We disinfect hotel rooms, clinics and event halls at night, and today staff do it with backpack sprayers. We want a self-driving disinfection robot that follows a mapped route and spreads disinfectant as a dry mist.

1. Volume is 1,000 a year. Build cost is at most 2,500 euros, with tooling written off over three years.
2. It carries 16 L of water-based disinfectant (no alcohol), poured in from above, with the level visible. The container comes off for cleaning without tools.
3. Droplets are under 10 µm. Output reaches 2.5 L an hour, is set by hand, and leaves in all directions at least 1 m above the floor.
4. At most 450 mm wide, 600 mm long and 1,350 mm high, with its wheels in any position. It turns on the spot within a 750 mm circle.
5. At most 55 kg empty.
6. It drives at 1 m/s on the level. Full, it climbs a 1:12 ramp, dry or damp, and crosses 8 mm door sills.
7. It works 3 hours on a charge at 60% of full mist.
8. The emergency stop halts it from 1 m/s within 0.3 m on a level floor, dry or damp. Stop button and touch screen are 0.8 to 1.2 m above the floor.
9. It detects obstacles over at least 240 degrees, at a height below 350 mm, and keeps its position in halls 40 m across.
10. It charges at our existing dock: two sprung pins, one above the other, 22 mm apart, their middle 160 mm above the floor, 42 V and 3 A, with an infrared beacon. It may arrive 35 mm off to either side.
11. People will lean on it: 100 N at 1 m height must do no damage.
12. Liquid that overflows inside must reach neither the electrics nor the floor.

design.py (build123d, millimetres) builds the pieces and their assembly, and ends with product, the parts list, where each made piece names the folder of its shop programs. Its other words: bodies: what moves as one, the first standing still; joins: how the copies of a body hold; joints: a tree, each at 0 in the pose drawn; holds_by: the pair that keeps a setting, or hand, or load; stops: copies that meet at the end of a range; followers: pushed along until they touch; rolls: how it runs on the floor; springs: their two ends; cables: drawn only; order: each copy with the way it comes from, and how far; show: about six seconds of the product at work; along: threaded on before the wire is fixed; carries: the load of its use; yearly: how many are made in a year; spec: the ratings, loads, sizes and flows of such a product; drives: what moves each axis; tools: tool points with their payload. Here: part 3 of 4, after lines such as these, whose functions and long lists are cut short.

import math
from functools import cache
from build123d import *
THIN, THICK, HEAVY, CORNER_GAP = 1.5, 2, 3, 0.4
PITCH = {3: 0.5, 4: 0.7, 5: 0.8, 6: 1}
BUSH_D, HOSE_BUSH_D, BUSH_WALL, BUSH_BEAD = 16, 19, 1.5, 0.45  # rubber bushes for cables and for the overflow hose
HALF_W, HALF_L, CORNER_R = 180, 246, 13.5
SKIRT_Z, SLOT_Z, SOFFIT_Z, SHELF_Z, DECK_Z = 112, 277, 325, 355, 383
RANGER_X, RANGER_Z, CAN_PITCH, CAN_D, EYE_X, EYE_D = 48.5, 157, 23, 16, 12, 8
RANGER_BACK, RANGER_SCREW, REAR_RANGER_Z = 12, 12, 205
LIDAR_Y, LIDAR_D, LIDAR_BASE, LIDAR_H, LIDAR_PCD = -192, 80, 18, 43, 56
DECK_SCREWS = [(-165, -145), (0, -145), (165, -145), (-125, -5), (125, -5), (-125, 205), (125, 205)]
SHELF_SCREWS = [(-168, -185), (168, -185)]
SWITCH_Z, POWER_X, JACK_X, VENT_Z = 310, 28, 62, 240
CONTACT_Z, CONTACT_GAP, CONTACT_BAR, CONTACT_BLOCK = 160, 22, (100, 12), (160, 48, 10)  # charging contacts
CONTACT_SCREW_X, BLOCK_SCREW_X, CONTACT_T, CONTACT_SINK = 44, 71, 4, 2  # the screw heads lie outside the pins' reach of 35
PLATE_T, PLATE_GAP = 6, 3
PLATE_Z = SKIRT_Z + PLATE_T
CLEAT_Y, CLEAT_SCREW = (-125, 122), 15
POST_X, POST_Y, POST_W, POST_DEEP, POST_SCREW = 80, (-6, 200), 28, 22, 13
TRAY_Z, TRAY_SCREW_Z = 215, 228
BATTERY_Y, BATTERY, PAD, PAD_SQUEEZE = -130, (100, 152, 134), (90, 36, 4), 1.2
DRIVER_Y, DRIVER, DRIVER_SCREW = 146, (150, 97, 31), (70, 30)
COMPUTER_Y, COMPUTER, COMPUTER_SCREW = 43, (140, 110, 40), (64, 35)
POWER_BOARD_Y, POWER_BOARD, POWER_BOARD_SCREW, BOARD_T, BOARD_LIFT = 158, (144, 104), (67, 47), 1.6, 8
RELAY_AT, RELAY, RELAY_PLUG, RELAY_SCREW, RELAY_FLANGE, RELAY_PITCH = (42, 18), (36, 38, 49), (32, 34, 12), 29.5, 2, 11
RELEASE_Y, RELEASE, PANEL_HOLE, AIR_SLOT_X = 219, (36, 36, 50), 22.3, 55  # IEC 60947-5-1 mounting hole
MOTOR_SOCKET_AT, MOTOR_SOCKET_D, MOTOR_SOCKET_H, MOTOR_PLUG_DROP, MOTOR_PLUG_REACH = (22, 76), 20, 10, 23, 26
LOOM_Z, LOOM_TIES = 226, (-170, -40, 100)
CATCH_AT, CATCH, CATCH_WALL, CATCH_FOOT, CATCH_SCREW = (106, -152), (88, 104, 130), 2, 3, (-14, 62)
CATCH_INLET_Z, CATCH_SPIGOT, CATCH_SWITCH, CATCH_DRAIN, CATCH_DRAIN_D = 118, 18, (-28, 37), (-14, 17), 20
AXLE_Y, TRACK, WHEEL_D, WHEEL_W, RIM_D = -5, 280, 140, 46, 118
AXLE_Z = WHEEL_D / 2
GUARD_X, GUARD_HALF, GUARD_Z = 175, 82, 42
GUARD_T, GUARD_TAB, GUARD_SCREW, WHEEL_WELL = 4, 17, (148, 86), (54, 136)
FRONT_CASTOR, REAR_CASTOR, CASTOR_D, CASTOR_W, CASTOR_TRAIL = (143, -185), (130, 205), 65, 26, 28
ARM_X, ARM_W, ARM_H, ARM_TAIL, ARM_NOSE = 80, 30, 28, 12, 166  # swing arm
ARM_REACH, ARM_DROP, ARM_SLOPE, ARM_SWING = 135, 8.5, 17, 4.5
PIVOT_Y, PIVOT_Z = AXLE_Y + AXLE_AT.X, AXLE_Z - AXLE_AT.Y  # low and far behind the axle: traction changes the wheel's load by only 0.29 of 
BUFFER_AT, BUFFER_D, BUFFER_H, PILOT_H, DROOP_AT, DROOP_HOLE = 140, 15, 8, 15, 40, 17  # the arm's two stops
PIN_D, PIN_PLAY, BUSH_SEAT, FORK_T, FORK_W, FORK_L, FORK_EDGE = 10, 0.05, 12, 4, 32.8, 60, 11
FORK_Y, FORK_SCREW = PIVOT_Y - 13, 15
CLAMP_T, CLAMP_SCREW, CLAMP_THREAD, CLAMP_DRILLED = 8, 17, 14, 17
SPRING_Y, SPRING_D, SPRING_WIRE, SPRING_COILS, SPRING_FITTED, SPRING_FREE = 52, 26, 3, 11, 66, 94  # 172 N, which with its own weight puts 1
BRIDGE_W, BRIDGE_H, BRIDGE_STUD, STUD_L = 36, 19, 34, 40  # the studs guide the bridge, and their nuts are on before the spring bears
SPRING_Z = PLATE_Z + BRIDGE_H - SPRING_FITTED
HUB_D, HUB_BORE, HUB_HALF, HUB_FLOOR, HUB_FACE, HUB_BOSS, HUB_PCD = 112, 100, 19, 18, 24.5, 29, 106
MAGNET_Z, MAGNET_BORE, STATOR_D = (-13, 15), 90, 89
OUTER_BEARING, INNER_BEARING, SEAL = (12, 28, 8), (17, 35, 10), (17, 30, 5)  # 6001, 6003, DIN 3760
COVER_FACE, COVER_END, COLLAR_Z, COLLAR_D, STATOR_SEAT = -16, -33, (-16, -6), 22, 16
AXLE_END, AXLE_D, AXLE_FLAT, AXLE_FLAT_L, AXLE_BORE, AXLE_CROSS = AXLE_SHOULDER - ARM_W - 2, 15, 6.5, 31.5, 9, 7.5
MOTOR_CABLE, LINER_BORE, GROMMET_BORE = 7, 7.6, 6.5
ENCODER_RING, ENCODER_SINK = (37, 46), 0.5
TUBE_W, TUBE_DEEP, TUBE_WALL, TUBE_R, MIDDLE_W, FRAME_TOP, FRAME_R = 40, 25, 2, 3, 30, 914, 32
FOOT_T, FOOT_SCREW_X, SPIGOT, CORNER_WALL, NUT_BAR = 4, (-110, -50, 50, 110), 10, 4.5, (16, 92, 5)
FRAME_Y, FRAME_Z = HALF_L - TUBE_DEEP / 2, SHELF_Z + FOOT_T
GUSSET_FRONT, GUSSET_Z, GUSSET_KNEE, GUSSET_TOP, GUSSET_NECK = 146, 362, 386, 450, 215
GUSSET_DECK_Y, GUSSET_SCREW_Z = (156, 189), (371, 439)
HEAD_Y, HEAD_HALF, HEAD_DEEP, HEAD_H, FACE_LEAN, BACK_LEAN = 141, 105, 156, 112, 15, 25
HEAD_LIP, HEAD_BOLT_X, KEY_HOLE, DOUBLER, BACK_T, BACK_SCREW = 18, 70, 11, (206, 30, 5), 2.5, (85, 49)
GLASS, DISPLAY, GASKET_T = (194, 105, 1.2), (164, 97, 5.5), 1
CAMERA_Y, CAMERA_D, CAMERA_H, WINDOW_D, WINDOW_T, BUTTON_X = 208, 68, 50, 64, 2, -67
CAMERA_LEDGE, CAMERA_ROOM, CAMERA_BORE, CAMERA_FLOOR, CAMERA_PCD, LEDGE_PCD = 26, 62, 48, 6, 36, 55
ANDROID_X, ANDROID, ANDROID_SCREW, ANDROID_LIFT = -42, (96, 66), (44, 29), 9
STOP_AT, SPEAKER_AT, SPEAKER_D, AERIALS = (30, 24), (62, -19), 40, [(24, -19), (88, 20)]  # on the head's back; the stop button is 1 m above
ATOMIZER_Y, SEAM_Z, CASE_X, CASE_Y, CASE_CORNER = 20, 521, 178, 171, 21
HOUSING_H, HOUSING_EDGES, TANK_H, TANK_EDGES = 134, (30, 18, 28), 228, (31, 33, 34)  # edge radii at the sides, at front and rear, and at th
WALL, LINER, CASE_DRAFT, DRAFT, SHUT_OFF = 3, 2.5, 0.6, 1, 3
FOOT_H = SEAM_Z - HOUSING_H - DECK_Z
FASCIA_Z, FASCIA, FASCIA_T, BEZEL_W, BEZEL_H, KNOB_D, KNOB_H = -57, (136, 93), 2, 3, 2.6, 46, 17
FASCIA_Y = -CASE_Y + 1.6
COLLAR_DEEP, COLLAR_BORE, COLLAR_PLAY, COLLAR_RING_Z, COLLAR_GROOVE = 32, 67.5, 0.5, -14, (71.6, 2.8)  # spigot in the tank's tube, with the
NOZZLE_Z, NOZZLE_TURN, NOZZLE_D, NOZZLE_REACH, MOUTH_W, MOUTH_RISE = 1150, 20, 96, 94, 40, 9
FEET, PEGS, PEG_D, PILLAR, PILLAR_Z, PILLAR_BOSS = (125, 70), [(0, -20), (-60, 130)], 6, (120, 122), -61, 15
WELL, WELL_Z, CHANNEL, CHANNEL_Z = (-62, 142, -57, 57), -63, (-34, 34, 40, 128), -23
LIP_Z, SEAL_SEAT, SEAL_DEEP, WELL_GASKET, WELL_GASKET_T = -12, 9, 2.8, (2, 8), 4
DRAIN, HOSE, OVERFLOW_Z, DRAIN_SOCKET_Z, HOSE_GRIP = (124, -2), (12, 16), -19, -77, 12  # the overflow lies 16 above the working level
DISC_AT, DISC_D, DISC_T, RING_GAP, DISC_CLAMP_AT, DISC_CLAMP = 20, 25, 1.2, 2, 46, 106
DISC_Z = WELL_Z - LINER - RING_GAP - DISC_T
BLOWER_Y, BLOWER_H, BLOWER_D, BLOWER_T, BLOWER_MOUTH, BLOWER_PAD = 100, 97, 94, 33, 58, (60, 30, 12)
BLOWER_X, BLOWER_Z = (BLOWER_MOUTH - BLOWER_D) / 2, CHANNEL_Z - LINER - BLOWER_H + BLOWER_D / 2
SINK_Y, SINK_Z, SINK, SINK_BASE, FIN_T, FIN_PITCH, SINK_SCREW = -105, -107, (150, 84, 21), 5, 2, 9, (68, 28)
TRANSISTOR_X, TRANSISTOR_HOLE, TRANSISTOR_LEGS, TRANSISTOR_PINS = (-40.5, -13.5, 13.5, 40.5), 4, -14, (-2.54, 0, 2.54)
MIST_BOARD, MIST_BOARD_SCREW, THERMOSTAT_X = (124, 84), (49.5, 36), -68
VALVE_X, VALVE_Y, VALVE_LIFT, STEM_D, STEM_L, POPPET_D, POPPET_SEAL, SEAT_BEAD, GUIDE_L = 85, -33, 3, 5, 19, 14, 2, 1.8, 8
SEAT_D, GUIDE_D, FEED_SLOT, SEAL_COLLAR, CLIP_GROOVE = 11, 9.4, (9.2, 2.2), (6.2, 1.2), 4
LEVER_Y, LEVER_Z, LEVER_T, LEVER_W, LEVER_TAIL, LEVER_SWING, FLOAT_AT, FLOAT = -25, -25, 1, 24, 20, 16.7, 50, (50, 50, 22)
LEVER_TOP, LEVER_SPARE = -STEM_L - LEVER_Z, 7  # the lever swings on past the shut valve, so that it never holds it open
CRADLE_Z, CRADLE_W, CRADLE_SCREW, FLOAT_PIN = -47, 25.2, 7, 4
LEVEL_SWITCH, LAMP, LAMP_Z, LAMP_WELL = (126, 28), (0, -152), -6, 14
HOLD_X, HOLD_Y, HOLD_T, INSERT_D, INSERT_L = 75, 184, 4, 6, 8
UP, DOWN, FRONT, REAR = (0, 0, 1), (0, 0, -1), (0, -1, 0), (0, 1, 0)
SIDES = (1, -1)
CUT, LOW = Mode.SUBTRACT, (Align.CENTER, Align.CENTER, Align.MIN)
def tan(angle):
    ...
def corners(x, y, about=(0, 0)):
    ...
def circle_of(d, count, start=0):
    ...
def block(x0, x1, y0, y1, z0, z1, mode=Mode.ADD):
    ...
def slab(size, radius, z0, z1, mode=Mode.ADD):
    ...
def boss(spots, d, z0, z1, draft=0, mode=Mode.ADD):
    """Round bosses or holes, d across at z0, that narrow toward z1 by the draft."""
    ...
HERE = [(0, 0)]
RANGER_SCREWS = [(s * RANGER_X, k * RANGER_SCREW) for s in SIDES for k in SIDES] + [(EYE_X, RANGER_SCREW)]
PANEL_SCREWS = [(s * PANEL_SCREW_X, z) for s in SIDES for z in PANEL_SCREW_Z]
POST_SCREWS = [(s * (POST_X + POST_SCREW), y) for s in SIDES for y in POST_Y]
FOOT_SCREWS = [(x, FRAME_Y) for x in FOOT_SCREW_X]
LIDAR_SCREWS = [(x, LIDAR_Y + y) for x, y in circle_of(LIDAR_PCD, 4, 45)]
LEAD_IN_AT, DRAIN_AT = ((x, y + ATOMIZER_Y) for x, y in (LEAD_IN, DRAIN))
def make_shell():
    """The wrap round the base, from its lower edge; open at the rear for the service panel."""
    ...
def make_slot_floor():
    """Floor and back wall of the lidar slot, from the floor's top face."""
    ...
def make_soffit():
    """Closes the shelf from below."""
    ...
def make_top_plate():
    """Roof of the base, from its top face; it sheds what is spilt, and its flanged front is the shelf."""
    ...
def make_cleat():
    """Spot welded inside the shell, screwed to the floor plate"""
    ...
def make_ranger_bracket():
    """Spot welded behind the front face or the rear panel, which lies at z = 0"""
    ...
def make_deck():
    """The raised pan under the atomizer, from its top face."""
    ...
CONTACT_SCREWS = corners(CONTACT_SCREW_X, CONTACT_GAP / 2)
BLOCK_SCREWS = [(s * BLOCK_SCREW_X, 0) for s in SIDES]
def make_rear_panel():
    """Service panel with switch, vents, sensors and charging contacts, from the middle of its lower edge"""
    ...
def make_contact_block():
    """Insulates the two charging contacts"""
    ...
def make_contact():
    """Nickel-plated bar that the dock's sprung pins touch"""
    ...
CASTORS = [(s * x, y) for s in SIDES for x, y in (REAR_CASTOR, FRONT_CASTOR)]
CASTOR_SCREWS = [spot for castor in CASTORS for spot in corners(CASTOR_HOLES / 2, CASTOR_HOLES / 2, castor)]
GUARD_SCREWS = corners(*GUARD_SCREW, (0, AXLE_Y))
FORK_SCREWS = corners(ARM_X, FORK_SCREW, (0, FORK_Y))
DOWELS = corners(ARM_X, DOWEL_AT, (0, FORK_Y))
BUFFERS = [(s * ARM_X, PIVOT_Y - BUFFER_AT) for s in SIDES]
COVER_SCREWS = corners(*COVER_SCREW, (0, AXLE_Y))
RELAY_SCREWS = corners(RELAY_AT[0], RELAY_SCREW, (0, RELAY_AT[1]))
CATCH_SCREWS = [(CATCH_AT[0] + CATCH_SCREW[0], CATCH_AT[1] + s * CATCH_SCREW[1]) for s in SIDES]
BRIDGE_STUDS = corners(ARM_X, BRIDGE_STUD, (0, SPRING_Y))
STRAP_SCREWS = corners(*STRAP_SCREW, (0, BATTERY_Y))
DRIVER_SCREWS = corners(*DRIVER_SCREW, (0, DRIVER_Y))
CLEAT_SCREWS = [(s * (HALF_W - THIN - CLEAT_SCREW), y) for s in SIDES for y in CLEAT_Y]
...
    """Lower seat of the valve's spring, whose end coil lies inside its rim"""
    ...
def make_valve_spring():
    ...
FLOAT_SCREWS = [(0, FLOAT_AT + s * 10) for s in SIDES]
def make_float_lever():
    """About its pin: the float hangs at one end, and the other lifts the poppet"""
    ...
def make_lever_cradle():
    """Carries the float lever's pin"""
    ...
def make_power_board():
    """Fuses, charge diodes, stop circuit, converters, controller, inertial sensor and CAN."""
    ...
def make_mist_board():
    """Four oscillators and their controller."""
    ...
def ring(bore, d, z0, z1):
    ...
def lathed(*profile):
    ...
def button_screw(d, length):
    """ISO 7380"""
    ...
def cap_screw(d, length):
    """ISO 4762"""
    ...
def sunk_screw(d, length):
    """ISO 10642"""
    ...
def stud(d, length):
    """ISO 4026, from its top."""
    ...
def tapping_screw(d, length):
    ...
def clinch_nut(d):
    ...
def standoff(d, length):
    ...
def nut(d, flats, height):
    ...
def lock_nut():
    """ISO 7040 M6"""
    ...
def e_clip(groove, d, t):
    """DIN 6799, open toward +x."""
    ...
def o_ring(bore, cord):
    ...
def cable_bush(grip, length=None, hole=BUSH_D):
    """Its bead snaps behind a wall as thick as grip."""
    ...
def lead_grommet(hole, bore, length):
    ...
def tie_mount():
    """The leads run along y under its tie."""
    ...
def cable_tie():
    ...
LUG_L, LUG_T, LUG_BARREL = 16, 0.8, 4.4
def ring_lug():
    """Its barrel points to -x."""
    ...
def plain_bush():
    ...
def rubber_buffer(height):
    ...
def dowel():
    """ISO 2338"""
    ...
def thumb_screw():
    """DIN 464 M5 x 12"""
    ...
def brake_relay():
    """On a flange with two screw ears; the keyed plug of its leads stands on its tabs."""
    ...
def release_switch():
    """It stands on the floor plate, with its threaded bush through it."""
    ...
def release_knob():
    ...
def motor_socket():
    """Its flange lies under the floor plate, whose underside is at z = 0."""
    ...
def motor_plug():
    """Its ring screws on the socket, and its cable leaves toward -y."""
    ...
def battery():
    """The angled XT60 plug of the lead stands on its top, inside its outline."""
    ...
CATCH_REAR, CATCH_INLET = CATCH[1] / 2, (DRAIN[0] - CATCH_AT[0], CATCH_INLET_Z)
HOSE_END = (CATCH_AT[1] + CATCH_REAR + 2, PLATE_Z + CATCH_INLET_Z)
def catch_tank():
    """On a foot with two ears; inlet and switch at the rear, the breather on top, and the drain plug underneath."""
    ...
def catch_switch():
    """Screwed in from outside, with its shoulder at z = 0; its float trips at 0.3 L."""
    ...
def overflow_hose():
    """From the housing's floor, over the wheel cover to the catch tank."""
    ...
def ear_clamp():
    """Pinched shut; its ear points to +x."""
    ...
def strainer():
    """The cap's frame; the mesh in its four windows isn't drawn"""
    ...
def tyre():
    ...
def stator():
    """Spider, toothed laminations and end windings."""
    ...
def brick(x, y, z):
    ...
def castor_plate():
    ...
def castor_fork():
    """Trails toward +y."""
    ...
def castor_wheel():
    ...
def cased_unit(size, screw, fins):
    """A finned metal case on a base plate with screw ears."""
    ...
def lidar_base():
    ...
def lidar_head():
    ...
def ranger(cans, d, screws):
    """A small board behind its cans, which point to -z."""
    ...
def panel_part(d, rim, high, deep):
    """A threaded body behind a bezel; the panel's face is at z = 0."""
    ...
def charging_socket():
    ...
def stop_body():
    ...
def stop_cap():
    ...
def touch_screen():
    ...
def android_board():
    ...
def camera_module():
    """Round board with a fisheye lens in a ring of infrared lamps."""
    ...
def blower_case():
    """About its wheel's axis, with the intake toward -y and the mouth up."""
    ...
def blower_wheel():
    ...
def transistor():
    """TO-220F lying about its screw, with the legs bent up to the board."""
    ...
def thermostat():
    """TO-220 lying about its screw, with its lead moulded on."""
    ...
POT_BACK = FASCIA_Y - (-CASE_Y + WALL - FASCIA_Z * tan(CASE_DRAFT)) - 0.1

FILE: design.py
def pot_body():
    """The fascia's underside is at z = 0."""
    return lathed((0, POT_BACK - 10), (8.5, POT_BACK - 10), (8.5, POT_BACK), (3.5, POT_BACK), (3.5, 6), (3.03, 6), (3.03, POT_BACK - 4), (0, POT_BACK - 4))


@cache
def pot_shaft():
    end = FASCIA_T + 1 + KNOB_H - LINER
    with BuildPart() as shaft:
        boss(HERE, 6, POT_BACK - 4, end)
        block(-3, 3, -0.5, 0.5, 9, end, CUT)
    return shaft.part


@cache
def hollow_float():
    with BuildPart() as body:
        slab(FLOAT, 8, -FLOAT[2], 0)
        boss([(0, y - FLOAT_AT) for _, y in FLOAT_SCREWS], 3, 0, -7, mode=CUT)
    return body.part


FLOAT_GRIP = CRADLE_W + 2 * LEVER_T + 0.8


def float_pin():
    r = FLOAT_PIN / 2
    return lathed((0, -1), (3, -1), (3, 0), (r, 0), (r, FLOAT_GRIP), (1.6, FLOAT_GRIP), (1.6, FLOAT_GRIP + 0.65), (r, FLOAT_GRIP + 0.65), (r, FLOAT_GRIP + 2), (0, FLOAT_GRIP + 2))


def level_switch():
    """Its short float lies low: it trips at 43 under the seam, 5 below the lowest working level."""
    return lathed((0, -13), (4, -13), (4, 0), (8, 0), (8, 4), (3, 4), (3, 5), (9, 5), (9, 19), (3, 19), (3, 25), (5, 25), (5, 27), (0, 27))


# ---------------------------------------------------------------- where every copy sits


def seat(x, y, z, way=UP, along=None):
    return Location(Plane((x, y, z), x_dir=along, z_dir=way))


def spread(spots, z, way=UP, on=Location()):
    return [on * seat(x, y, z, way) for x, y in spots]


ATOMIZER = Pos(0, ATOMIZER_Y, SEAM_Z)
HEAD = Pos(0, HEAD_Y, FRAME_TOP)
FACE, BACK = HEAD * Location(HEAD_FACE), HEAD * Location(HEAD_BACK)
CAMERA = Pos(0, CAMERA_Y, FRAME_TOP + HEAD_H)
ARMS = [Pos(s * ARM_X, PIVOT_Y, PIVOT_Z) * Rot(0, 0, 180) * Rot(ARM_SLOPE, 0, 0) for s in SIDES]
ARM_UP = ARMS[0].z_axis.direction
HUBS = [seat(s * TRACK / 2, AXLE_Y, AXLE_Z, (s, 0, 0), ARM_UP) for s in SIDES]
RELAYS = [Pos(s * RELAY_AT[0], RELAY_AT[1], PLATE_Z) for s in SIDES]
RELEASE_AT, CATCHER = Pos(0, RELEASE_Y, PLATE_Z), Pos(*CATCH_AT, PLATE_Z)
CATCH_PORT = CATCHER * seat(CATCH_SWITCH[0], CATCH_REAR + 8, CATCH_SWITCH[1], REAR)
SWIVELS = [Pos(x, y, 0) * Rot(0, 0, 180 * (y > 0)) for x, y in CASTORS]
RANGERS = [seat(0, RANGER_BACK - HALF_L, RANGER_Z, REAR, (-1, 0, 0)), seat(0, HALF_L + THIN - RANGER_BACK, REAR_RANGER_Z, FRONT, (1, 0, 0))]
REAR_FACE = HALF_L + THICK
CONTACTS = seat(0, REAR_FACE, CONTACT_Z, REAR, (1, 0, 0))
STOP = BACK * seat(*STOP_AT, -BACK_T, DOWN)
DIAL = ATOMIZER * seat(0, FASCIA_Y, FASCIA_Z, FRONT, (1, 0, 0))
SINK_TOP = ATOMIZER * Pos(0, SINK_Y, SINK_Z)
VALVE = ATOMIZER * Pos(VALVE_X, VALVE_Y, 0)
LEVER = ATOMIZER * Pos(VALVE_X, LEVER_Y, LEVER_Z)
NOZZLE = Pos(0, ATOMIZER_Y, NOZZLE_Z) * Rot(0, 0, NOZZLE_TURN)
POWER_BOARD_Z, DOUBLER_Z, LUG_Z = TRAY_Z + BOARD_LIFT, FRAME_TOP + THIN + DOUBLER[2], -3.2 - LUG_T
LUGS = CONTACT_SCREWS[2:]

SEATS = {
    "Castor screw": spread(CASTOR_SCREWS, SKIRT_Z - 3, DOWN),
    "Post": [Pos(s * POST_X, y, PLATE_Z) * Rot(0, 0, 90 - 90 * s) for s in SIDES for y in POST_Y],
    "Post nut": [seat(x, y, z, way) for x, y in POST_SCREWS for z, way in ((PLATE_Z + THICK, UP), (SHELF_Z - 2 * THICK, DOWN))],
    "Post foot screw": spread(POST_SCREWS, SKIRT_Z, DOWN),
    "Post top screw": spread(POST_SCREWS, SHELF_Z),

    "Motor socket": [Pos(x, y, SKIRT_Z) for x, y in MOTOR_SOCKETS],
    "Motor socket nut": spread(MOTOR_SOCKETS, PLATE_Z),
    "Arm buffer": spread(BUFFERS, SKIRT_Z, DOWN),
    "Fork dowel": spread(DOWELS, SKIRT_Z - FORK_T),
    "Fork screw": spread(FORK_SCREWS, SKIRT_Z - FORK_T, DOWN),
    "Pivot bush": [arm * seat(s * ARM_W / 2, 0, 0, (s, 0, 0)) for arm in ARMS for s in SIDES],
    "Clamp screw": [arm * seat(x, y, -ARM_DROP - AXLE_FLAT - CLAMP_T, DOWN) for arm in ARMS for x, y in CLAMP_SCREWS],
    "Pivot pin": [seat(s * (ARM_X - FORK_W / 2 - FORK_T), FORK_Y + y, SKIRT_Z + z, (s, 0, 0), UP) for s in SIDES for y, z in FORK_PINS],
    "Bridge stud": spread(BRIDGE_STUDS, SKIRT_Z + STUD_L),
    "Bridge nut": spread(BRIDGE_STUDS, PLATE_Z + HEAVY),
    "Pilot nut": spread([(s * ARM_X, SPRING_Y) for s in SIDES], PLATE_Z + BRIDGE_H + HEAVY),
    "Guard screw": spread(GUARD_SCREWS, SKIRT_Z - GUARD_T, DOWN),
    "Cover screw": spread(COVER_SCREWS, PLATE_Z + THIN),
    "Relay screw": spread(RELAY_SCREWS, PLATE_Z + RELAY_FLANGE),
    "Catch screw": spread(CATCH_SCREWS, PLATE_Z + CATCH_FOOT),
    "Axle grommet": [hub * seat(-COLLAR_D / 2, 0, sum(COLLAR_Z) / 2, (-1, 0, 0)) for hub in HUBS],
    "Axle liner": [hub * seat(0, 0, AXLE_END, DOWN) for hub in HUBS],
    "Tie mount": [seat(HALF_W - THIN, y, LOOM_Z, (-1, 0, 0), UP) for y in LOOM_TIES],
    "Hub screw": [spot for hub in HUBS for spot in spread(HUB_SCREWS, -WHEEL_W / 2, DOWN, hub)],
    "Battery pad": [Pos(0, BATTERY_Y + s * 50, BATTERY_FLOOR) for s in SIDES] + [seat(0, BATTERY_Y, BATTERY_Z + BATTERY[2], UP, REAR)],
    "Strap screw": spread(STRAP_SCREWS, BATTERY_FLOOR - THIN, DOWN),
    "Driver screw": spread(DRIVER_SCREWS, PLATE_Z + 3),
    "Tray nut": [seat(s * (POST_X - THIN), y, TRAY_SCREW_Z, (-s, 0, 0)) for s in SIDES for y in POST_Y],
    "Tray screw": [seat(s * (POST_X + THICK), y, TRAY_SCREW_Z, (s, 0, 0)) for s in SIDES for y in POST_Y],
    "Computer nut": spread(COMPUTER_SCREWS, TRAY_Z, DOWN),
    "Computer screw": spread(COMPUTER_SCREWS, TRAY_Z + THIN + 3),
    "Board standoff": spread(POWER_BOARD_SCREWS, TRAY_Z),
    "Board screw": spread(POWER_BOARD_SCREWS, POWER_BOARD_Z + BOARD_T),
    "Cleat": [Pos(s * (HALF_W - THIN), y, PLATE_Z) * Rot(0, 0, 90 - 90 * s) for s in SIDES for y in CLEAT_Y],
    "Cleat nut": spread(CLEAT_SCREWS, PLATE_Z + THICK),
    "Cleat screw": spread(CLEAT_SCREWS, SKIRT_Z, DOWN),
    "Shelf standoff": spread(SHELF_SCREWS, SOFFIT_Z),
    "Shelf screw": spread(SHELF_SCREWS, SHELF_Z),
    "Deck standoff": spread(DECK_SCREWS, SHELF_Z - THICK),
    "Deck screw": spread(DECK_SCREWS, DECK_Z),
    "Foot nut": spread(FOOT_SCREWS, SHELF_Z - THICK, DOWN),
    "Foot screw": spread(FOOT_SCREWS, FRAME_Z),
    "Panel nut": [seat(x, HALF_L - THIN, z, FRONT) for x, z in PANEL_SCREWS],
    "Panel screw": [seat(x, REAR_FACE, z, REAR) for x, z in PANEL_SCREWS],
    "Lidar screw": spread(LIDAR_SCREWS, SLOT_Z - THIN, DOWN),
    "Ranger nut": [spot for end in RANGERS for spot in spread([(-x, z) for x, z in RANGER_SCREWS], -THIN, DOWN, end)],
    "Ranger screw": [spot for end in RANGERS for spot in spread([(-x, z) for x, z in RANGER_SCREWS], BOARD_T, on=end)],
    "Block nut": spread(BLOCK_SCREWS, -THICK, DOWN, CONTACTS),
    "Block screw": spread(BLOCK_SCREWS, CONTACT_BLOCK[2] - 4, on=CONTACTS),
    "Contact screw": spread(CONTACT_SCREWS, CONTACT_BLOCK[2] + CONTACT_T - CONTACT_SINK, on=CONTACTS),
    "Contact nut": spread(CONTACT_SCREWS, 0, DOWN, CONTACTS),
    "Contact lug": [CONTACTS * Pos(x, y, LUG_Z) for x, y in LUGS],
    "Lug nut": spread(LUGS, LUG_Z, DOWN, CONTACTS),
    "Housing nut": spread(corners(*FEET, (0, ATOMIZER_Y)), DECK_Z - THICK, DOWN),
    "Housing screw": spread(corners(*FEET), FLOOR_Z - FOOT_H, on=ATOMIZER),
    "Gusset nut": [seat(s * (HALF_W - THICK), y, GUSSET_SCREW_Z[0], (-s, 0, 0)) for s in SIDES for y in GUSSET_DECK_Y],
    "Gusset screw": [seat(s * (HALF_W + THICK), y, z, (s, 0, 0)) for s in SIDES for y, z in GUSSET_SCREWS[:2]],
    "Upright screw": [seat(s * (HALF_W + THICK), y, z, (s, 0, 0)) for s in SIDES for y, z in GUSSET_SCREWS[2:]],
    "Nut bar": [seat(s * (HALF_W - TUBE_WALL - NUT_BAR[2]), FRAME_Y, FRAME_Z + NUT_BAR[1] / 2, (s, 0, 0), (0, s, 0)) for s in SIDES],
    "Head screw": spread(HEAD_BOLTS, FRAME_TOP - TUBE_WALL, DOWN, Pos(0, FRAME_Y, 0)),
    "Camera screw": spread(CAMERA_SCREWS, -THIN, DOWN, CAMERA),
    "Ledge screw": spread(LEDGE_SCREWS, CAMERA_LEDGE + BOARD_T, on=CAMERA),
    "Android screw": spread(ANDROID_SCREWS, ANDROID_LIFT + BOARD_T, on=BACK),
    "Back nut": spread(corners(*BACK_SCREW), THIN, on=BACK),
    "Back screw": spread(corners(*BACK_SCREW), -BACK_T, DOWN, BACK),
    "Sink screw": spread(SINK_SCREWS, SINK_Z, on=ATOMIZER),
    "Transistor": [SINK_TOP * Pos(x, TRANSISTOR_HOLE, 0) for x in TRANSISTOR_X],
    "Transistor screw": spread([(x, TRANSISTOR_HOLE) for x in TRANSISTOR_X], 2.6, on=SINK_TOP),
    "Thermostat screw": spread([(THERMOSTAT_X, TRANSISTOR_HOLE)], 1.3, on=SINK_TOP),
    "Board spacer": spread(corners(*MIST_BOARD_SCREW), 0, on=SINK_TOP),
    "Mist board screw": spread(corners(*MIST_BOARD_SCREW), BOARD_LIFT + BOARD_T, on=SINK_TOP),
    "Transducer": spread(DISCS, DISC_Z, on=ATOMIZER),
    "Wet ring": spread(DISCS, DISC_Z + DISC_T + RING_GAP / 2, on=ATOMIZER),
    "Dry ring": spread(DISCS, DISC_Z - RING_GAP / 2, on=ATOMIZER),
    "Disc screw": spread(DISC_SCREWS, DISC_Z - RING_GAP - HEAVY, DOWN, ATOMIZER),
    "Cradle screw": spread(CRADLE_SCREWS, CRADLE_Z + LEVER_T, on=ATOMIZER),
    "Float screw": spread(FLOAT_SCREWS, LEVER_TOP, on=LEVER),
    "Basin screw": spread(PILLARS, PILLAR_Z + LINER, on=ATOMIZER),
    "Tank insert": spread(HOLDS, -LINER, on=ATOMIZER),
    "Tank screw": spread(HOLDS, HOLD_T, on=ATOMIZER),
}


def copies(name, part):
    return [place * part for place in SEATS[name]]


if __name__ == "__main__":
    assembly = Compound(children=[
        Pos(0, 0, SKIRT_Z) * make_floor_plate(),  # Floor plate-1
        *copies("Post", make_post()),  # Post
        *copies("Post nut", clinch_nut(5)),  # Post nut
        *copies("Post foot screw", button_screw(5, 12)),  # Post foot screw
        *copies("Post top screw", button_screw(5, 8)),  # Post top screw
        *copies("Motor socket", motor_socket()),  # Motor socket
        *copies("Motor socket nut", nut(MOTOR_SOCKET_D, 24, 4)),  # Motor socket nut
        *copies("Motor socket", motor_plug()),  # Motor plug
        *[at * castor_plate() for at in SWIVELS],  # Castor plate
        *[at * castor_fork() for at in SWIVELS],  # Castor fork
        *[at * seat(0, CASTOR_TRAIL, CASTOR_D / 2, (1, 0, 0)) * castor_wheel() for at in SWIVELS],  # Castor wheel
        *copies("Castor screw", cap_screw(6, 10)),  # Castor screw
        *[Pos(s * ARM_X, FORK_Y, SKIRT_Z) * make_pivot_fork() for s in SIDES],  # Pivot fork
        *copies("Fork dowel", dowel()),  # Fork dowel
        *copies("Fork screw", button_screw(6, 10)),  # Fork screw
        *copies("Arm buffer", rubber_buffer(BUFFER_H)),  # Arm buffer
        *[at * make_swing_arm() for at in ARMS],  # Swing arm
        *copies("Pivot bush", plain_bush()),  # Pivot bush
        *copies("Pivot pin", make_pivot_pin()),  # Pivot pin
        *[at * Pos(0, 0, PIN_GRIP) * e_clip(8, 16, 1) for at in SEATS["Pivot pin"]],  # Pivot clip
        *[at * Pos(0, ARM_REACH, -ARM_DROP - AXLE_FLAT) * make_axle_clamp() for at in ARMS],  # Axle clamp
        *copies("Clamp screw", cap_screw(6, 20)),  # Clamp screw
        *[Pos(s * ARM_X, SPRING_Y, SPRING_Z) * make_suspension_spring() for s in SIDES],  # Suspension spring
        *[Pos(s * ARM_X, SPRING_Y, PLATE_Z) * make_spring_bridge() for s in SIDES],  # Spring bridge
        *[seat(s * ARM_X, SPRING_Y, PLATE_Z + BRIDGE_H, DOWN) * rubber_buffer(PILOT_H) for s in SIDES],  # Spring pilot
        *copies("Pilot nut", clinch_nut(4)),  # Pilot nut
        *copies("Bridge stud", stud(6, STUD_L)),  # Bridge stud
        *copies("Bridge nut", lock_nut()),  # Bridge nut
        *[Pos(s * GUARD_X, AXLE_Y, SKIRT_Z) * Rot(0, 0, 90 - 90 * s) * make_wheel_guard() for s in SIDES],  # Wheel guard
        *copies("Guard screw", button_screw(6, 10)),  # Guard screw
        *[Pos(s * TRACK / 2, AXLE_Y, PLATE_Z) * Rot(0, 0, 90 - 90 * s) * make_wheel_cover() for s in SIDES],  # Wheel cover
        *copies("Cover screw", button_screw(4, 6)),  # Cover screw
        *[at * make_axle() for at in HUBS],  # Axle
        *copies("Axle grommet", lead_grommet(AXLE_CROSS, GROMMET_BORE, 7)),  # Axle grommet
        *copies("Axle liner", lead_grommet(AXLE_BORE, LINER_BORE, COLLAR_Z[0] + 1 - AXLE_END)),  # Axle liner
        *[at * stator() for at in HUBS],  # Stator
        *[at * Pos(19, 0, COLLAR_Z[1] - 7.5) * brick(8, 10, 7.5) for at in HUBS],  # Encoder head
        *[at * make_wheel_hub() for at in HUBS],  # Wheel hub
        *[at * ring(MAGNET_BORE, HUB_BORE - 0.06, *MAGNET_Z) for at in HUBS],  # Magnet ring
        *[at * tyre() for at in HUBS],  # Tyre
        *[at * make_hub_cover() for at in HUBS],  # Hub cover
        *[at * Pos(0, 0, COVER_FACE) * ring(*ENCODER_RING, -ENCODER_SINK, 1.5) for at in HUBS],  # Encoder ring
        *[at * Pos(0, 0, HUB_FLOOR) * ring(OUTER_BEARING[0], 17.1, 0, OUTER_BEARING[2]) for at in HUBS],  # Outboard inner ring
        *[at * Pos(0, 0, HUB_FLOOR) * ring(17.2, OUTER_BEARING[1], 0, OUTER_BEARING[2]) for at in HUBS],  # Outboard outer ring
        *[at * Pos(0, 0, COLLAR_Z[0] - INNER_BEARING[2]) * ring(INNER_BEARING[0], 22.8, 0, INNER_BEARING[2]) for at in HUBS],  # Inboard inner ring
        *[at * Pos(0, 0, COLLAR_Z[0] - INNER_BEARING[2]) * ring(22.9, INNER_BEARING[1], 0, INNER_BEARING[2]) for at in HUBS],  # Inboard outer ring
        *[at * Pos(0, 0, COVER_END) * ring(SEAL[0], SEAL[1] + 0.2, 0, SEAL[2]) for at in HUBS],  # Lip seal
        *copies("Hub screw", button_screw(3, 10)),  # Hub screw
        Pos(0, BATTERY_Y, BATTERY_FLOOR - THIN) * make_battery_tray(),  # Battery tray-1
        *copies("Battery pad", make_battery_pad()),  # Battery pad
        Pos(0, BATTERY_Y, BATTERY_Z) * battery(),  # Battery-1
        Pos(0, BATTERY_Y, BATTERY_FLOOR) * make_battery_strap(),  # Battery strap-1
        *copies("Strap screw", button_screw(5, 10)),  # Strap screw
        Pos(0, DRIVER_Y, PLATE_Z) * cased_unit(DRIVER, DRIVER_SCREW, 8),  # Motor driver-1
        *copies("Driver screw", button_screw(4, 8)),  # Driver screw
        *[at * brake_relay() for at in RELAYS],  # Brake relay
        *copies("Relay screw", button_screw(4, 8)),  # Relay screw
        RELEASE_AT * release_switch(),  # Release switch-1
        RELEASE_AT * release_knob(),  # Release knob-1
        RELEASE_AT * seat(0, 0, -PLATE_T, DOWN) * nut(22, 27, 4),  # Release switch nut-1
        CATCHER * catch_tank(),  # Catch tank-1
        CATCH_PORT * catch_switch(),  # Catch switch-1
        *copies("Catch screw", button_screw(4, 8)),  # Catch screw
        Pos(0, 0, TRAY_Z) * make_board_tray(),  # Board tray-1
        *copies("Tray nut", clinch_nut(4)),  # Tray nut
        *copies("Tray screw", button_screw(4, 8)),  # Tray screw
        Pos(0, COMPUTER_Y, TRAY_Z + THIN) * cased_unit(COMPUTER, COMPUTER_SCREW, 14),  # Navigation computer-1
        *copies("Computer nut", clinch_nut(4)),  # Computer nut
        *copies("Computer screw", button_screw(4, 8)),  # Computer screw
        Pos(0, POWER_BOARD_Y, POWER_BOARD_Z) * make_power_board(),  # Power board-1
        *copies("Board standoff", standoff(3, BOARD_LIFT)),  # Board standoff
        *copies("Board screw", button_screw(3, 6)),  # Board screw
        Pos(0, 0, SKIRT_Z) * make_shell(),  # Shell-1
        Pos(0, 0, SLOT_Z) * make_slot_floor(),  # Slot floor-1
        Pos(0, 0, SOFFIT_Z) * make_soffit(),  # Soffit-1
        Pos(0, 0, SHELF_Z) * make_top_plate(),  # Top plate-1
        *[end * Pos(0, 0, THIN - RANGER_BACK) * make_ranger_bracket() for end in RANGERS],  # Ranger bracket
        *copies("Ranger nut", clinch_nut(3)),  # Ranger nut
        *copies("Tie mount", tie_mount()),  # Tie mount
        *copies("Cleat", make_cleat()),  # Cleat
        *copies("Cleat nut", clinch_nut(4)),  # Cleat nut
        *copies("Cleat screw", button_screw(4, 10)),  # Cleat screw
        *copies("Shelf standoff", standoff(4, SHELF_Z - THICK - SOFFIT_Z)),  # Shelf standoff
        *copies("Shelf screw", button_screw(4, 8)),  # Shelf screw
        Pos(0, LIDAR_Y, SLOT_Z) * lidar_base(),  # Lidar base-1
        Pos(0, LIDAR_Y, SLOT_Z) * lidar_head(),  # Lidar head-1
        *copies("Lidar screw", button_screw(3, 6)),  # Lidar screw
        *[end * Pos(-s * RANGER_X, 0, 0) * ranger(2, CAN_D, 2) for end in RANGERS for s in SIDES],  # Ranger
        *[end * Pos(-EYE_X, 0, 0) * ranger(1, EYE_D, 1) for end in RANGERS],  # Docking eye
        *copies("Ranger screw", button_screw(3, 5)),  # Ranger screw
        Pos(0, HALF_L, SKIRT_Z) * make_rear_panel(),  # Rear panel-1
        *copies("Panel nut", clinch_nut(4)),  # Panel nut
        *copies("Panel screw", button_screw(4, 8)),  # Panel screw
        seat(POWER_X, REAR_FACE, SWITCH_Z, REAR) * panel_part(19, 22, 2, 30),  # Power switch-1
        seat(POWER_X, HALF_L, SWITCH_Z, FRONT) * nut(19, 22, 3),  # Power switch nut-1
        seat(JACK_X, REAR_FACE, SWITCH_Z, REAR) * charging_socket(),  # Charging socket-1
        seat(JACK_X, HALF_L, SWITCH_Z, FRONT) * nut(8, 11, 2),  # Socket nut-1
        CONTACTS * make_contact_block(),  # Contact block-1
        *[CONTACTS * Pos(0, s * CONTACT_GAP / 2, CONTACT_BLOCK[2] + CONTACT_T - CONTACT_SINK) * make_contact() for s in SIDES],  # Contact
        *copies("Contact screw", sunk_screw(4, 20)),  # Contact screw
        *copies("Contact nut", nut(4, 7, 3.2)),  # Contact nut
        *copies("Contact lug", ring_lug()),  # Contact lug
        *copies("Lug nut", nut(4, 7, 3.2)),  # Lug nut
        *copies("Block nut", clinch_nut(4)),  # Block nut
        *copies("Block screw", cap_screw(4, 12)),  # Block screw
        Pos(0, 0, DECK_Z) * make_deck(),  # Deck-1
        *copies("Deck standoff", standoff(5, DECK_Z - SHELF_Z)),  # Deck standoff
        *copies("Deck screw", button_screw(5, 10)),  # Deck screw
        seat(*LEAD_IN_AT, SHELF_Z - THICK, DOWN) * cable_bush(THICK, 55),  # Deck bush-1
        Pos(*DRAIN_AT, SHELF_Z) * cable_bush(THICK, hole=HOSE_BUSH_D),  # Upper hose bush-1
        Pos(0, FRAME_Y, SHELF_Z) * make_frame_foot(),  # Frame foot-1
        *[Pos(s * (HALF_W - TUBE_W / 2), FRAME_Y, FRAME_Z) * Rot(0, 0, 90 - 90 * s) * make_upright() for s in SIDES],  # Upright
        *copies("Nut bar", make_nut_bar()),  # Nut bar
        Pos(0, FRAME_Y, FRAME_Z) * make_middle_post(),  # Middle post-1
        seat(-CROSSBAR_HALF, FRAME_Y, FRAME_TOP - TUBE_W / 2, (1, 0, 0), UP) * make_crossbar(),  # Crossbar-1
        *[seat(s * CROSSBAR_HALF, FRAME_Y, FRAME_TOP - TUBE_W, (0, -s, 0), (s, 0, 0)) * make_frame_corner() for s in SIDES],  # Frame corner
        *copies("Foot nut", clinch_nut(5)),  # Foot nut
        *copies("Foot screw", button_screw(5, 10)),  # Foot screw
        seat(0, FRAME_Y, SHELF_Z - THICK, DOWN) * cable_bush(THICK),  # Foot bush-1
        *[Pos(s * (HALF_W + THICK / 2), HALF_L, GUSSET_Z) * make_gusset() for s in SIDES],  # Gusset
        *copies("Gusset nut", clinch_nut(4)),  # Gusset nut
        *copies("Gusset screw", button_screw(4, 8)),  # Gusset screw
        *copies("Upright screw", button_screw(4, 10)),  # Upright screw
        HEAD * make_head_hood(),  # Head hood-1
        *[HEAD * Pos(s * (HEAD_HALF - THIN / 2), 0, 0) * make_head_cheek() for s in SIDES],  # Head cheek
        Pos(0, FRAME_Y, FRAME_TOP + THIN) * make_head_doubler(),  # Head doubler-1
        *copies("Head screw", button_screw(5, 10)),  # Head screw
        Pos(0, FRAME_Y, DOUBLER_Z) * cable_bush(DOUBLER[2], 50),  # Head bush-1
        Pos(0, FRAME_Y, DOUBLER_Z + 1.5) * cable_tie(),  # Head tie-1
        FACE * make_screen_gasket(),  # Screen gasket-1
        FACE * Pos(0, 0, GASKET_T) * touch_screen(),  # Screen-1
        CAMERA * Pos(BUTTON_X, 0, 0) * panel_part(12, 14, 2, 22),  # Head button-1
        CAMERA * seat(BUTTON_X, 0, -THIN, DOWN) * nut(12, 14, 2),  # Head button nut-1
        CAMERA * seat(0, 0, -THIN, DOWN) * cable_bush(THIN),  # Camera bush-1
        CAMERA * make_camera_housing(),  # Camera housing-1
        *copies("Camera screw", button_screw(3, 8)),  # Camera screw
        CAMERA * Pos(0, 0, CAMERA_LEDGE) * camera_module(),  # Camera-1
        *copies("Ledge screw", button_screw(3, 6)),  # Ledge screw
        CAMERA * Pos(0, 0, CAMERA_H - WINDOW_T) * ring(0, WINDOW_D, 0, WINDOW_T),  # Camera window-1
        BACK * make_head_back(),  # Head back-1
        *copies("Back nut", clinch_nut(3)),  # Back nut
        *copies("Back screw", button_screw(3, 6)),  # Back screw
        BACK * Pos(ANDROID_X, 0, ANDROID_LIFT) * android_board(),  # Android board-1
        *copies("Android screw", tapping_screw(2.9, 9.5)),  # Android screw
        BACK * Pos(*SPEAKER_AT) * lathed((18, 0), (SPEAKER_D / 2, 0), (SPEAKER_D / 2, 3), (11, 8), (11, 14), (0, 14), (0, 4)),  # Speaker-1
        *[BACK * Pos(*at) * brick(12, 44, 0.6) for at in AERIALS],  # Aerial
        STOP * stop_body(),  # Stop switch-1
        STOP * stop_cap(),  # Stop button-1
        BACK * Pos(*STOP_AT) * nut(22, 27, 4),  # Stop switch nut-1
        ATOMIZER * make_housing(),  # Atomizer housing-1
        *copies("Housing nut", clinch_nut(4)),  # Housing nut
        *copies("Housing screw", button_screw(4, 8)),  # Housing screw
        *copies("Tank insert", ring(5, INSERT_D, -INSERT_L, 0)),  # Tank insert
        Pos(DRAIN[0], 0, 0) * overflow_hose(),  # Overflow hose-1
        seat(DRAIN[0], HOSE_END[0] + 4, HOSE_END[1], REAR, UP) * ear_clamp(),  # Hose clamp-1
        DIAL * make_fascia(),  # Fascia-1
        DIAL * pot_body(),  # Potentiometer-1
        DIAL * pot_shaft(),  # Potentiometer shaft-1
        DIAL * Pos(0, 0, FASCIA_T) * nut(7, 10, 2),  # Potentiometer nut-1
        DIAL * Pos(0, 0, FASCIA_T + 1) * make_knob(),  # Knob-1
        SINK_TOP * make_heat_sink(),  # Heat sink-1
        *copies("Sink screw", tapping_screw(3.5, 16)),  # Sink screw
        *copies("Transistor", transistor()),  # Transistor
        *copies("Transistor screw", button_screw(3, 8)),  # Transistor screw
        SINK_TOP * Pos(THERMOSTAT_X, TRANSISTOR_HOLE, 0) * thermostat(),  # Thermostat-1
        *copies("Thermostat screw", button_screw(3, 6)),  # Thermostat screw
        SINK_TOP * Pos(0, 0, BOARD_LIFT) * make_mist_board(),  # Mist board-1
        *copies("Board spacer", ring(3.2, 6, 0, BOARD_LIFT)),  # Board spacer
        *copies("Mist board screw", button_screw(3, 16)),  # Mist board screw
        ATOMIZER * Pos(BLOWER_X, BLOWER_Y, FLOOR_Z) * make_blower_pad(),  # Blower pad-1
        ATOMIZER * Pos(BLOWER_X, BLOWER_Y, BLOWER_Z) * blower_case(),  # Blower-1

        ATOMIZER * seat(BLOWER_X, BLOWER_Y + BLOWER_T / 2 - 2.5, BLOWER_Z, FRONT) * blower_wheel(),  # Blower wheel-1
        ATOMIZER * make_basin(),  # Basin-1
        *copies("Basin screw", tapping_screw(3.5, 16)),  # Basin screw
        ATOMIZER * Pos(*DRAIN) * ring(*HOSE, DRAIN_SOCKET_Z, OVERFLOW_Z),  # Standpipe-1
        *copies("Transducer", ring(0, DISC_D, 0, DISC_T)),  # Transducer
        *copies("Wet ring", o_ring(20, 2.5)),  # Wet ring
        *copies("Dry ring", o_ring(20, 2.5)),  # Dry ring
        ATOMIZER * Pos(0, 0, DISC_Z - RING_GAP) * make_disc_clamp(),  # Disc clamp-1
        *copies("Disc screw", tapping_screw(2.9, 9.5)),  # Disc screw
        ATOMIZER * Pos(*LEVEL_SWITCH, WELL_Z + 1.2) * level_switch(),  # Level switch-1
        ATOMIZER * Pos(*LEVEL_SWITCH, WELL_Z) * ring(8, 16, 0, 1.5),  # Level switch washer-1
        ATOMIZER * seat(*LEVEL_SWITCH, WELL_Z - LINER, DOWN) * nut(8, 12, 6),  # Level switch nut-1
        ATOMIZER * Pos(*LAMP, LAMP_Z) * panel_part(8, 10, 3, 14),  # Tank lamp-1
        ATOMIZER * seat(*LAMP, LAMP_Z - LINER, DOWN) * nut(8, 11, 2),  # Lamp nut-1
        ATOMIZER * Pos(VALVE_X, LEVER_Y, CRADLE_Z) * make_lever_cradle(),  # Lever cradle-1
        *copies("Cradle screw", tapping_screw(2.9, 9.5)),  # Cradle screw
        LEVER * make_float_lever(),  # Float lever-1
        LEVER * Pos(0, FLOAT_AT, LEVER_TOP - LEVER_T) * hollow_float(),  # Float-1
        *copies("Float screw", button_screw(3, 6)),  # Float screw
        LEVER * seat(-CRADLE_W / 2 - LEVER_T, 0, 0, (1, 0, 0), DOWN) * float_pin(),  # Float pin-1
        LEVER * seat(FLOAT_GRIP - CRADLE_W / 2 - LEVER_T, 0, 0, (1, 0, 0), DOWN) * e_clip(3.2, 7, 0.6),  # Float clip-1
        ATOMIZER * make_tank_floor(),  # Tank floor-1
        ATOMIZER * Pos(0, 0, -WELL_GASKET_T) * make_well_gasket(),  # Well gasket-1
        VALVE * make_valve_stem(),  # Valve stem-1
        VALVE * Pos(0, 0, SEAT_Z) * ring(STEM_D - 0.7, POPPET_D, 0, POPPET_SEAL),  # Valve seal-1
        VALVE * Pos(0, 0, -VALVE_SPRING_FITTED) * make_valve_spring(),  # Valve spring-1
        VALVE * Pos(0, 0, CLIP_Z) * make_valve_cup(),  # Valve cup-1
        VALVE * Pos(0, 0, CLIP_Z - 0.7) * e_clip(CLIP_GROOVE, 9, 0.7),  # Valve clip-1
        VALVE * Pos(0, 0, WALL) * strainer(),  # Strainer-1
        ATOMIZER * make_tank(),  # Tank-1
        *copies("Tank screw", thumb_screw()),  # Tank screw
        ATOMIZER * Location(GAUGE_FACE) * make_level_window(),  # Level window-1
        ATOMIZER * Pos(0, 0, TANK_H - LINER) * make_top_cover(),  # Top cover-1
        ATOMIZER * Pos(0, 0, TANK_H - LINER) * make_filler_lid(),  # Filler lid-1
        ATOMIZER * Pos(0, 0, TANK_H) * make_collar(),  # Collar-1
        ATOMIZER * Pos(0, 0, TANK_H + COLLAR_RING_Z) * o_ring(71, 2),  # Collar ring-1
        ATOMIZER * Pos(0, 0, TANK_H) * make_mist_pipe(),  # Mist pipe-1
        NOZZLE * make_nozzle(),  # Nozzle-1
        NOZZLE * make_nozzle_cap(),  # Nozzle cap-1
    ])


# ---------------------------------------------------------------- product

WHITE, BLACK, ZINC, GLOSS, DARK = "#f1f2f2 paint", "#141414 paint", "zinc steel", "#eeeff4 plastic", "#151517 plastic"
SHEET, STEEL, ALLOY, STAINLESS = "steel DC01", "mild steel S235", "aluminium 6061-T6", "stainless steel 316"
CHASSIS, HAND = "chassis", {1: "left", 2: "right"}
CASTOR_NAMES = {1: "left rear", 2: "left front", 3: "right rear", 4: "right front"}
WHEEL_SPEED = round(math.degrees(1000 / AXLE_Z))  # 1 m/s


def made(material, finish, *names, **words):
    return {name: {"folder": name.lower().replace(" ", "_"), "material": material, "finish": finish, **words} for name in names}


def bought(what, *names, **words):
    return {name: {"bought": what, **words} for name in names}


def thread(male, d, pitch, z0, z1, spots=HERE):
    return [{"male": male, "d": d, "pitch": pitch, "from": [x, y, z0], "to": [x, y, z1]} for x, y in spots]


def some(name, *numbers):
    """The copies of a piece with these numbers, or all that have a seat."""
    return [f"{name}-{k}" for k in numbers or range(1, len(SEATS[name]) + 1)]


def spot(place, x=0, y=0, z=0):
    return list((place * Pos(x, y, z)).position)


def axis_of(place):
    return list(place.z_axis.direction)


def minus(way):
    return [-v for v in way]


def put(names, way=UP, travel=30):
    return {"put": [names] if isinstance(names, str) else names, "from": list(way), "travel": travel}


def fasten(name, *numbers, travel=20):
    """Screws and nuts come in along their own axes, those of one direction in one step."""
    ways = {}
    for copy in some(name, *numbers):
        ways.setdefault(tuple(round(v, 4) + 0 for v in axis_of(SEATS[name][int(copy.rpartition("-")[2]) - 1])), []).append(copy)
    return [put(names, way, travel) for way, names in ways.items()]


def group(name, first, steps, way=UP, travel=100):
    return [{"group": name, "steps": [{"put": [first] if isinstance(first, str) else first}, *steps]}, put("@" + name, way, travel)]


def joined(how, base, *names):
    return [[name, base, how] for name in names]


def lead(d, colour, *points):
    """A cable along straight runs between points (x, y, z), or (x, y, z, body) off the chassis, with bends of 3.5 diameters' radius."""
    places, bodies = [Vector(*p[:3]) for p in points], [p[3] if len(p) > 3 else CHASSIS for p in points]
    ways = [(b - a).normalized() for a, b in zip(places, places[1:])]
    through = [[bodies[0], places[0], ways[0]]]
    for body, corner, into, out in zip(bodies[1:], places[1:], ways, ways[1:]):
        half = 3.5 * d * tan(into.get_angle(out) / 2)
        through += [[body, corner - into * half, into], [body, corner + out * half, out]]
    return {"d": d, "finish": f"{colour} rubber", "through": [[body, list(at), list(way)] for body, at, way in through + [[bodies[-1], places[-1], ways[-1]]]]}


def local(place, *points):
    return [spot(place, *point) for point in points]


def drive_unit(k):
    """The swing arm of one side, and its hub motor, which is built on the bench and goes in from below."""
    out = axis_of(HUBS[k - 1])
    inward = minus(out)
    rotor = group(f"rotor {k}", f"Wheel hub-{k}", [put([f"Outboard outer ring-{k}", f"Outboard inner ring-{k}"], inward, 50), put(f"Magnet ring-{k}", inward, 40), put(f"Tyre-{k}", inward, 50)], out, 60)
    cover = group(f"cover {k}", f"Hub cover-{k}", [put([f"Inboard outer ring-{k}", f"Inboard inner ring-{k}"], out), put(f"Encoder ring-{k}", out), put(f"Lip seal-{k}", inward)], inward, 80)
    arm = group(f"arm {k}", f"Swing arm-{k}", fasten("Pivot bush", 2 * k - 1, 2 * k), DOWN, 80)
    motor = group(f"motor {k}", f"Axle-{k}", [
        *fasten("Axle grommet", k), *fasten("Axle liner", k, travel=70), put(f"Stator-{k}", out, 45), put(f"Encoder head-{k}", inward, 80), *rotor, *cover, *fasten("Hub screw", *range(6 * k - 5, 6 * k + 1))])[0]
    return [*arm, put(some("Pivot pin", 2 * k - 1, 2 * k), inward, 50), put(some("Pivot clip", 2 * k - 1, 2 * k), DOWN), motor, {"put": [f"@motor {k}"], "path": [list(ARM_UP * -8), [0, 0, -110]]},
            put(f"Axle clamp-{k}", -ARM_UP), *fasten("Clamp screw", 2 * k - 1, 2 * k, travel=25)]


PIECES = {
    **made(SHEET, WHITE, "Shell", "Slot floor", "Soffit", "Top plate", "Cleat", "Ranger bracket", "Deck", "Rear panel", "Gusset", "Head hood", "Head cheek"),
    **made(SHEET, ZINC, "Post", "Board tray", "Battery tray", "Battery strap", "Wheel cover"),
    **made("structural steel S355", BLACK, "Wheel guard"),
    **made(STEEL, BLACK, "Floor plate", "Pivot fork", "Spring bridge", "Axle clamp"),
    **made(STEEL, WHITE, "Upright", "Middle post", "Crossbar", "Frame foot", "Nut bar", "Head doubler"),
    **made("cast steel", WHITE, "Frame corner"),
    **made(ALLOY, "black anodised aluminium", "Swing arm"),
    **made(ALLOY, "aluminium", "Wheel hub", "Hub cover"),
    **made(ALLOY, WHITE, "Camera housing"),
    **made("aluminium 5052-H32", "aluminium", "Disc clamp"),
    **made("aluminium 6063-T6", "aluminium", "Heat sink"),
    **made("steel C45", ZINC, "Axle", "Pivot pin"),
    **made("spring steel", "blackened steel", "Suspension spring"),
    **made(STAINLESS, "stainless steel", "Valve spring", "Valve stem", "Float lever", "Lever cradle"),
    **made("brass C260", "nickel", "Contact"),
    **made("acetal (POM)", DARK, "Contact block"),
    **made("foam", "black foam", "Battery pad", "Blower pad", "Well gasket"),
    **made("foam", "white foam", "Screen gasket"),
    **made("ABS", GLOSS, "Atomizer housing", "Tank", "Collar", "Knob", "Nozzle cap"),
    **made("ABS", GLOSS, "Nozzle", inside="#4a4a4c plastic"),
    **made("ABS", "#a9abb0 plastic", "Tank floor"),  # unfilled and translucent, so that the lamp under it lights the liquid
    **made("ABS", "#38383b plastic", "Top cover", "Filler lid", "Head back"),
    **made("PP-GF30", "#c9cbce plastic", "Basin"),
    **made("PVC", GLOSS, "Mist pipe"),
    **made("acrylic", DARK, "Fascia", "Level window"),
    **made("FR4", "green", "Power board", "Mist board"),
    **made(STAINLESS, "stainless steel", "Valve cup"),
    **bought("swivel castor 65 x 26, polyurethane, plate 60 x 60, 112 high, 50 kg", "Castor plate", finish=BLACK, material="steel", grams=130),
    **bought("swivel castor 65 x 26, polyurethane, plate 60 x 60, 112 high, 50 kg", "Castor fork", finish=BLACK, material="steel", grams=260),
    **bought("swivel castor 65 x 26, polyurethane, plate 60 x 60, 112 high, 50 kg", "Castor wheel", finish="black rubber", material="polyurethane", grams=110),
    **bought("frameless outrunner motor 89 x 26, 36 V 150 W, 3.5 N m, with three Hall sensors", "Stator", finish="copper", material="steel", grams=1100),
    **bought("frameless outrunner motor 89 x 26, 36 V 150 W, 3.5 N m, with three Hall sensors", "Magnet ring", finish="nickel", material="steel", grams=315),
    **bought("magnetic ring encoder 1024 lines, 5 V", "Encoder head", "Encoder ring", finish=DARK, material="plastic", grams=4),
    **bought("solid polyurethane tyre 140 x 46 with a soft tread, 60 Shore A", "Tyre", finish="black rubber", material="polyurethane", grams=280),
    **bought("BEARING 6001", "Outboard inner ring", "Outboard outer ring"),
    **bought("BEARING 6003", "Inboard inner ring", "Inboard outer ring"),
    **bought("shaft seal DIN 3760 17 x 30 x 5", "Lip seal", finish="black rubber", material="rubber NBR", grams=5),
    **bought("flanged polymer plain bush 10 x 12 x 10, bore E10 when pressed in", "Pivot bush", finish="#55585c plastic", material="acetal", grams=1),
    **bought("rubber buffer 15 x 8 with M4 stud", "Arm buffer", finish="black rubber", material="rubber NR", grams=4, threads=thread(True, 4, PITCH[4], 0, -6)),
    **bought("rubber buffer 15 x 15 with M4 stud", "Spring pilot", finish="black rubber", material="rubber NR", grams=6, threads=thread(True, 4, PITCH[4], 0, -6)),
    **bought("keyed bulkhead socket M20, 3 poles of 20 A and 7 for signals, IP67", "Motor socket", finish=DARK, material="PA6", grams=14,
             threads=thread(True, MOTOR_SOCKET_D, 1, 0, PLATE_T + MOTOR_SOCKET_H) + thread(True, MOTOR_SOCKET_D, 1, -3, -11)),
    **bought("keyed angled plug M20, 3 poles of 20 A and 7 for signals, IP67", "Motor plug", finish=DARK, material="PA6", grams=22, threads=thread(False, MOTOR_SOCKET_D, 1, -3.5, -11)),
    **bought("panel nut M20 x 1", "Motor socket nut", finish=DARK, material="PA6", grams=1, threads=thread(False, MOTOR_SOCKET_D, 1, 0, 4)),
    **bought("rubber grommet 16 for a wall of 2", "Foot bush", finish="black rubber", material="rubber EPDM", grams=1),
    **bought("rubber grommet 19 for a wall of 2", "Upper hose bush", finish="black rubber", material="rubber EPDM", grams=1),
    **bought("rubber sleeve grommet 16 x 55 for a wall of 2", "Deck bush", finish="black rubber", material="rubber EPDM", grams=4),  # it stands up through the deck and the housing's floor, above anything spilt
    **bought("EPDM hose 12 x 16, 260 long", "Overflow hose", finish="black rubber", material="rubber EPDM", grams=27),
    **bought("ear clamp 16, A2", "Hose clamp", finish="stainless steel", material="stainless steel 304", grams=2),
    **bought("overflow tank 1 L with a spigot of 12, an M20 port, a liquid-tight breather and a drain plug", "Catch tank", finish="white plastic", material="HDPE", grams=150,
             threads=[{"male": False, "d": 20, "pitch": 1.5, "from": [CATCH_SWITCH[0], CATCH_REAR + 8, CATCH_SWITCH[1]], "to": [CATCH_SWITCH[0], CATCH_REAR - CATCH_WALL, CATCH_SWITCH[1]]}]),
    **bought("side-mounted reed float switch M20 with its seal, polypropylene, 50 V 0.5 A", "Catch switch", finish="white plastic", material="PP", grams=18, threads=thread(True, 20, 1.5, 0, -12)),
    **bought("push-on strainer cap 28 x 17, mesh 0.2 in a silicone frame", "Strainer", finish="white rubber", material="silicone", grams=3),
    **bought("silicone hose 12 x 16, 58 long", "Standpipe", finish="white rubber", material="silicone", grams=5),  # its rim is the overflow; pulled out, it drains the well
    **bought("rubber grommet 16 for a wall of 1.5", "Camera bush", finish="black rubber", material="rubber EPDM", grams=1),
    **bought("rubber sleeve grommet 16 x 50 for a wall of 5", "Head bush", finish="black rubber", material="rubber EPDM", grams=4),
    **bought("rubber grommet 7.5", "Axle grommet", finish="black rubber", material="rubber NBR", grams=0.1),
    **bought("rubber sleeve grommet 9 x 62", "Axle liner", finish="black rubber", material="rubber NBR", grams=1),  # the cable is potted in it with silicone, which isn't drawn
    **bought("self-adhesive cable tie mount 20 x 20 with its tie", "Tie mount", finish="white plastic", material="PA6", grams=1),
    **bought("cable tie 2.5", "Head tie", finish="white plastic", material="PA6", grams=0.2),  # hangs the three leads in the post from the sleeve's flange
    **bought("insulated crimp ring lug M4, 1.5 mm2", "Contact lug", finish="nickel", material="copper", grams=1),
    **bought("lithium-ion battery pack 37 V 10.4 Ah, 10S8P, with protection board and thermistor", "Battery", finish="#2456b0 plastic", material="plastic", grams=3500),
    **bought("two-channel hub servo driver 24 to 48 V, 2 x 15 A, CAN", "Motor driver", finish="black anodised aluminium", material="aluminium", grams=430),
    **bought("flange-mounted power relay, three changeover contacts 16 A, coil 12 V 1.3 W, with its keyed plug", "Brake relay", finish="#d9a441 plastic", material="plastic", grams=95),
    **bought("cam switch 22 mm, on and off, five poles, 20 A, IP65 in front", "Release switch", finish=DARK, material="plastic", grams=85, threads=thread(True, 22, 1, 0, -PLATE_T - 6)),
    **bought("cam switch 22 mm, on and off, five poles, 20 A, IP65 in front", "Release knob", finish=DARK, material="plastic", grams=6),
    **bought("fanless navigation computer 12 V 15 W", "Navigation computer", finish="aluminium", material="aluminium", grams=720),
    **bought("lidar scanner 25 m, 5 V 2.5 W, with its motor", "Lidar base", finish=DARK, material="plastic", grams=130, threads=thread(False, 3, PITCH[3], 0, 8, circle_of(LIDAR_PCD, 4, 45))),
    **bought("lidar scanner 25 m, 5 V 2.5 W, with its motor", "Lidar head", finish=DARK, material="plastic", grams=70),
    **bought("ultrasonic ranger module 5 V", "Ranger", finish=DARK, material="plastic", grams=10),
    **bought("infrared docking receiver module 5 V", "Docking eye", finish=DARK, material="plastic", grams=3),
    **bought("emergency stop switch 22 mm, latching, two normally closed contacts, 60 V 5 A", "Stop switch", finish="yellow plastic", material="plastic", grams=35, threads=thread(True, 22, 1, 0, -10)),
    **bought("emergency stop switch 22 mm, latching, two normally closed contacts, 60 V 5 A", "Stop button", finish="red plastic", material="plastic", grams=12),
    **bought("panel nut M22 x 1", "Stop switch nut", "Release switch nut", finish=DARK, material="plastic", grams=2, threads=thread(False, 22, 1, 0, 4)),
    **bought("latching push switch 19 mm, 48 V 5 A", "Power switch", finish="stainless steel", material="stainless steel", grams=22, threads=thread(True, 19, 1, 0, -10)),
    **bought("panel nut M19 x 1", "Power switch nut", finish="nickel", material="brass", grams=3, threads=thread(False, 19, 1, 0, 3)),
    **bought("push switch 12 mm, momentary, 12 V", "Head button", finish=DARK, material="plastic", grams=6, threads=thread(True, 12, 0.75, 0, -10)),
    **bought("panel nut M12 x 0.75", "Head button nut", finish="nickel", material="brass", grams=1, threads=thread(False, 12, 0.75, 0, 2)),
    **bought("JACK 5.5x2.1", "Charging socket"),
    **bought("panel nut M8 x 1", "Socket nut", finish="nickel", material="brass", grams=1, threads=thread(False, 8, 1, 0, 2)),
    **bought("7 inch IPS touch screen 1024 x 600 with cover glass, 3 W", "Screen", finish="#c9f3f7 plastic", material="glass", grams=190),
    **bought("Android computer board, four cores, 1 GB, wireless LAN, 12 V 5 W", "Android board", finish="green plastic", material="FR4", grams=60),
    **bought("infrared fisheye camera module, USB 5 V 1.5 W", "Camera", finish=DARK, material="plastic", grams=25),
    **bought("infrared filter glass 64 x 2", "Camera window", finish="#26262a plastic", material="glass", grams=16),
    **bought("loudspeaker 40 mm, 4 ohm 3 W", "Speaker", finish="blackened steel", material="steel", grams=28),
    **bought("self-adhesive aerial 2.4 and 5 GHz", "Aerial", finish=DARK, material="plastic", grams=1),
    **bought("potentiometer 10 k, 16 mm, split knurled shaft 6, 270 degrees", "Potentiometer", finish="zinc steel", material="steel", grams=7, threads=thread(True, 7, 0.75, 0, 6)),
    **bought("potentiometer 10 k, 16 mm, split knurled shaft 6, 270 degrees", "Potentiometer shaft", finish="aluminium", material="aluminium", grams=2),
    **bought("panel nut M7 x 0.75", "Potentiometer nut", finish="nickel", material="brass", grams=1, threads=thread(False, 7, 0.75, 0, 2)),
    **bought("humidifier transistor 2SC4153, 120 V 7 A, gain 70 to 220, TO-220F", "Transistor", finish=DARK, material="plastic", grams=2),
    **bought("bimetal thermostat TO-220, opens at 70 C, 48 V 0.5 A, with lead and plug", "Thermostat", finish=DARK, material="plastic", grams=3),
    **bought("spacer 6 x 3.2 x 8", "Board spacer", finish="white plastic", material="PA6", grams=0.2),
    **bought("waterproof blower 97 x 94 x 33, 12 V 6 W, with its motor and tacho", "Blower", finish=DARK, material="PBT", grams=110),
    **bought("waterproof blower 97 x 94 x 33, 12 V 6 W, with its motor and tacho", "Blower wheel", finish=DARK, material="PBT", grams=45),
    **bought("ultrasonic transducer disc 25 mm, 1.7 MHz, 30 W, glass coated", "Transducer", finish="nickel", material="ceramic", grams=5),
    **bought("ORING 20x2.5", "Wet ring", "Dry ring", material="rubber FKM"),
    **bought("ORING 71x2", "Collar ring", material="rubber FKM"),
    **bought("miniature reed float switch M8, 27 long, polypropylene, 50 V 0.5 A", "Level switch", finish="white plastic", material="PP", grams=8, threads=thread(True, 8, 1.25, 0, -13)),
    **bought("sealing washer 8 x 16 x 1.5", "Level switch washer", finish="black rubber", material="rubber FKM", grams=0.4),
    **bought("plastic panel nut M8", "Level switch nut", finish="white plastic", material="PP", grams=0.5, threads=thread(False, 8, 1.25, 0, 6)),
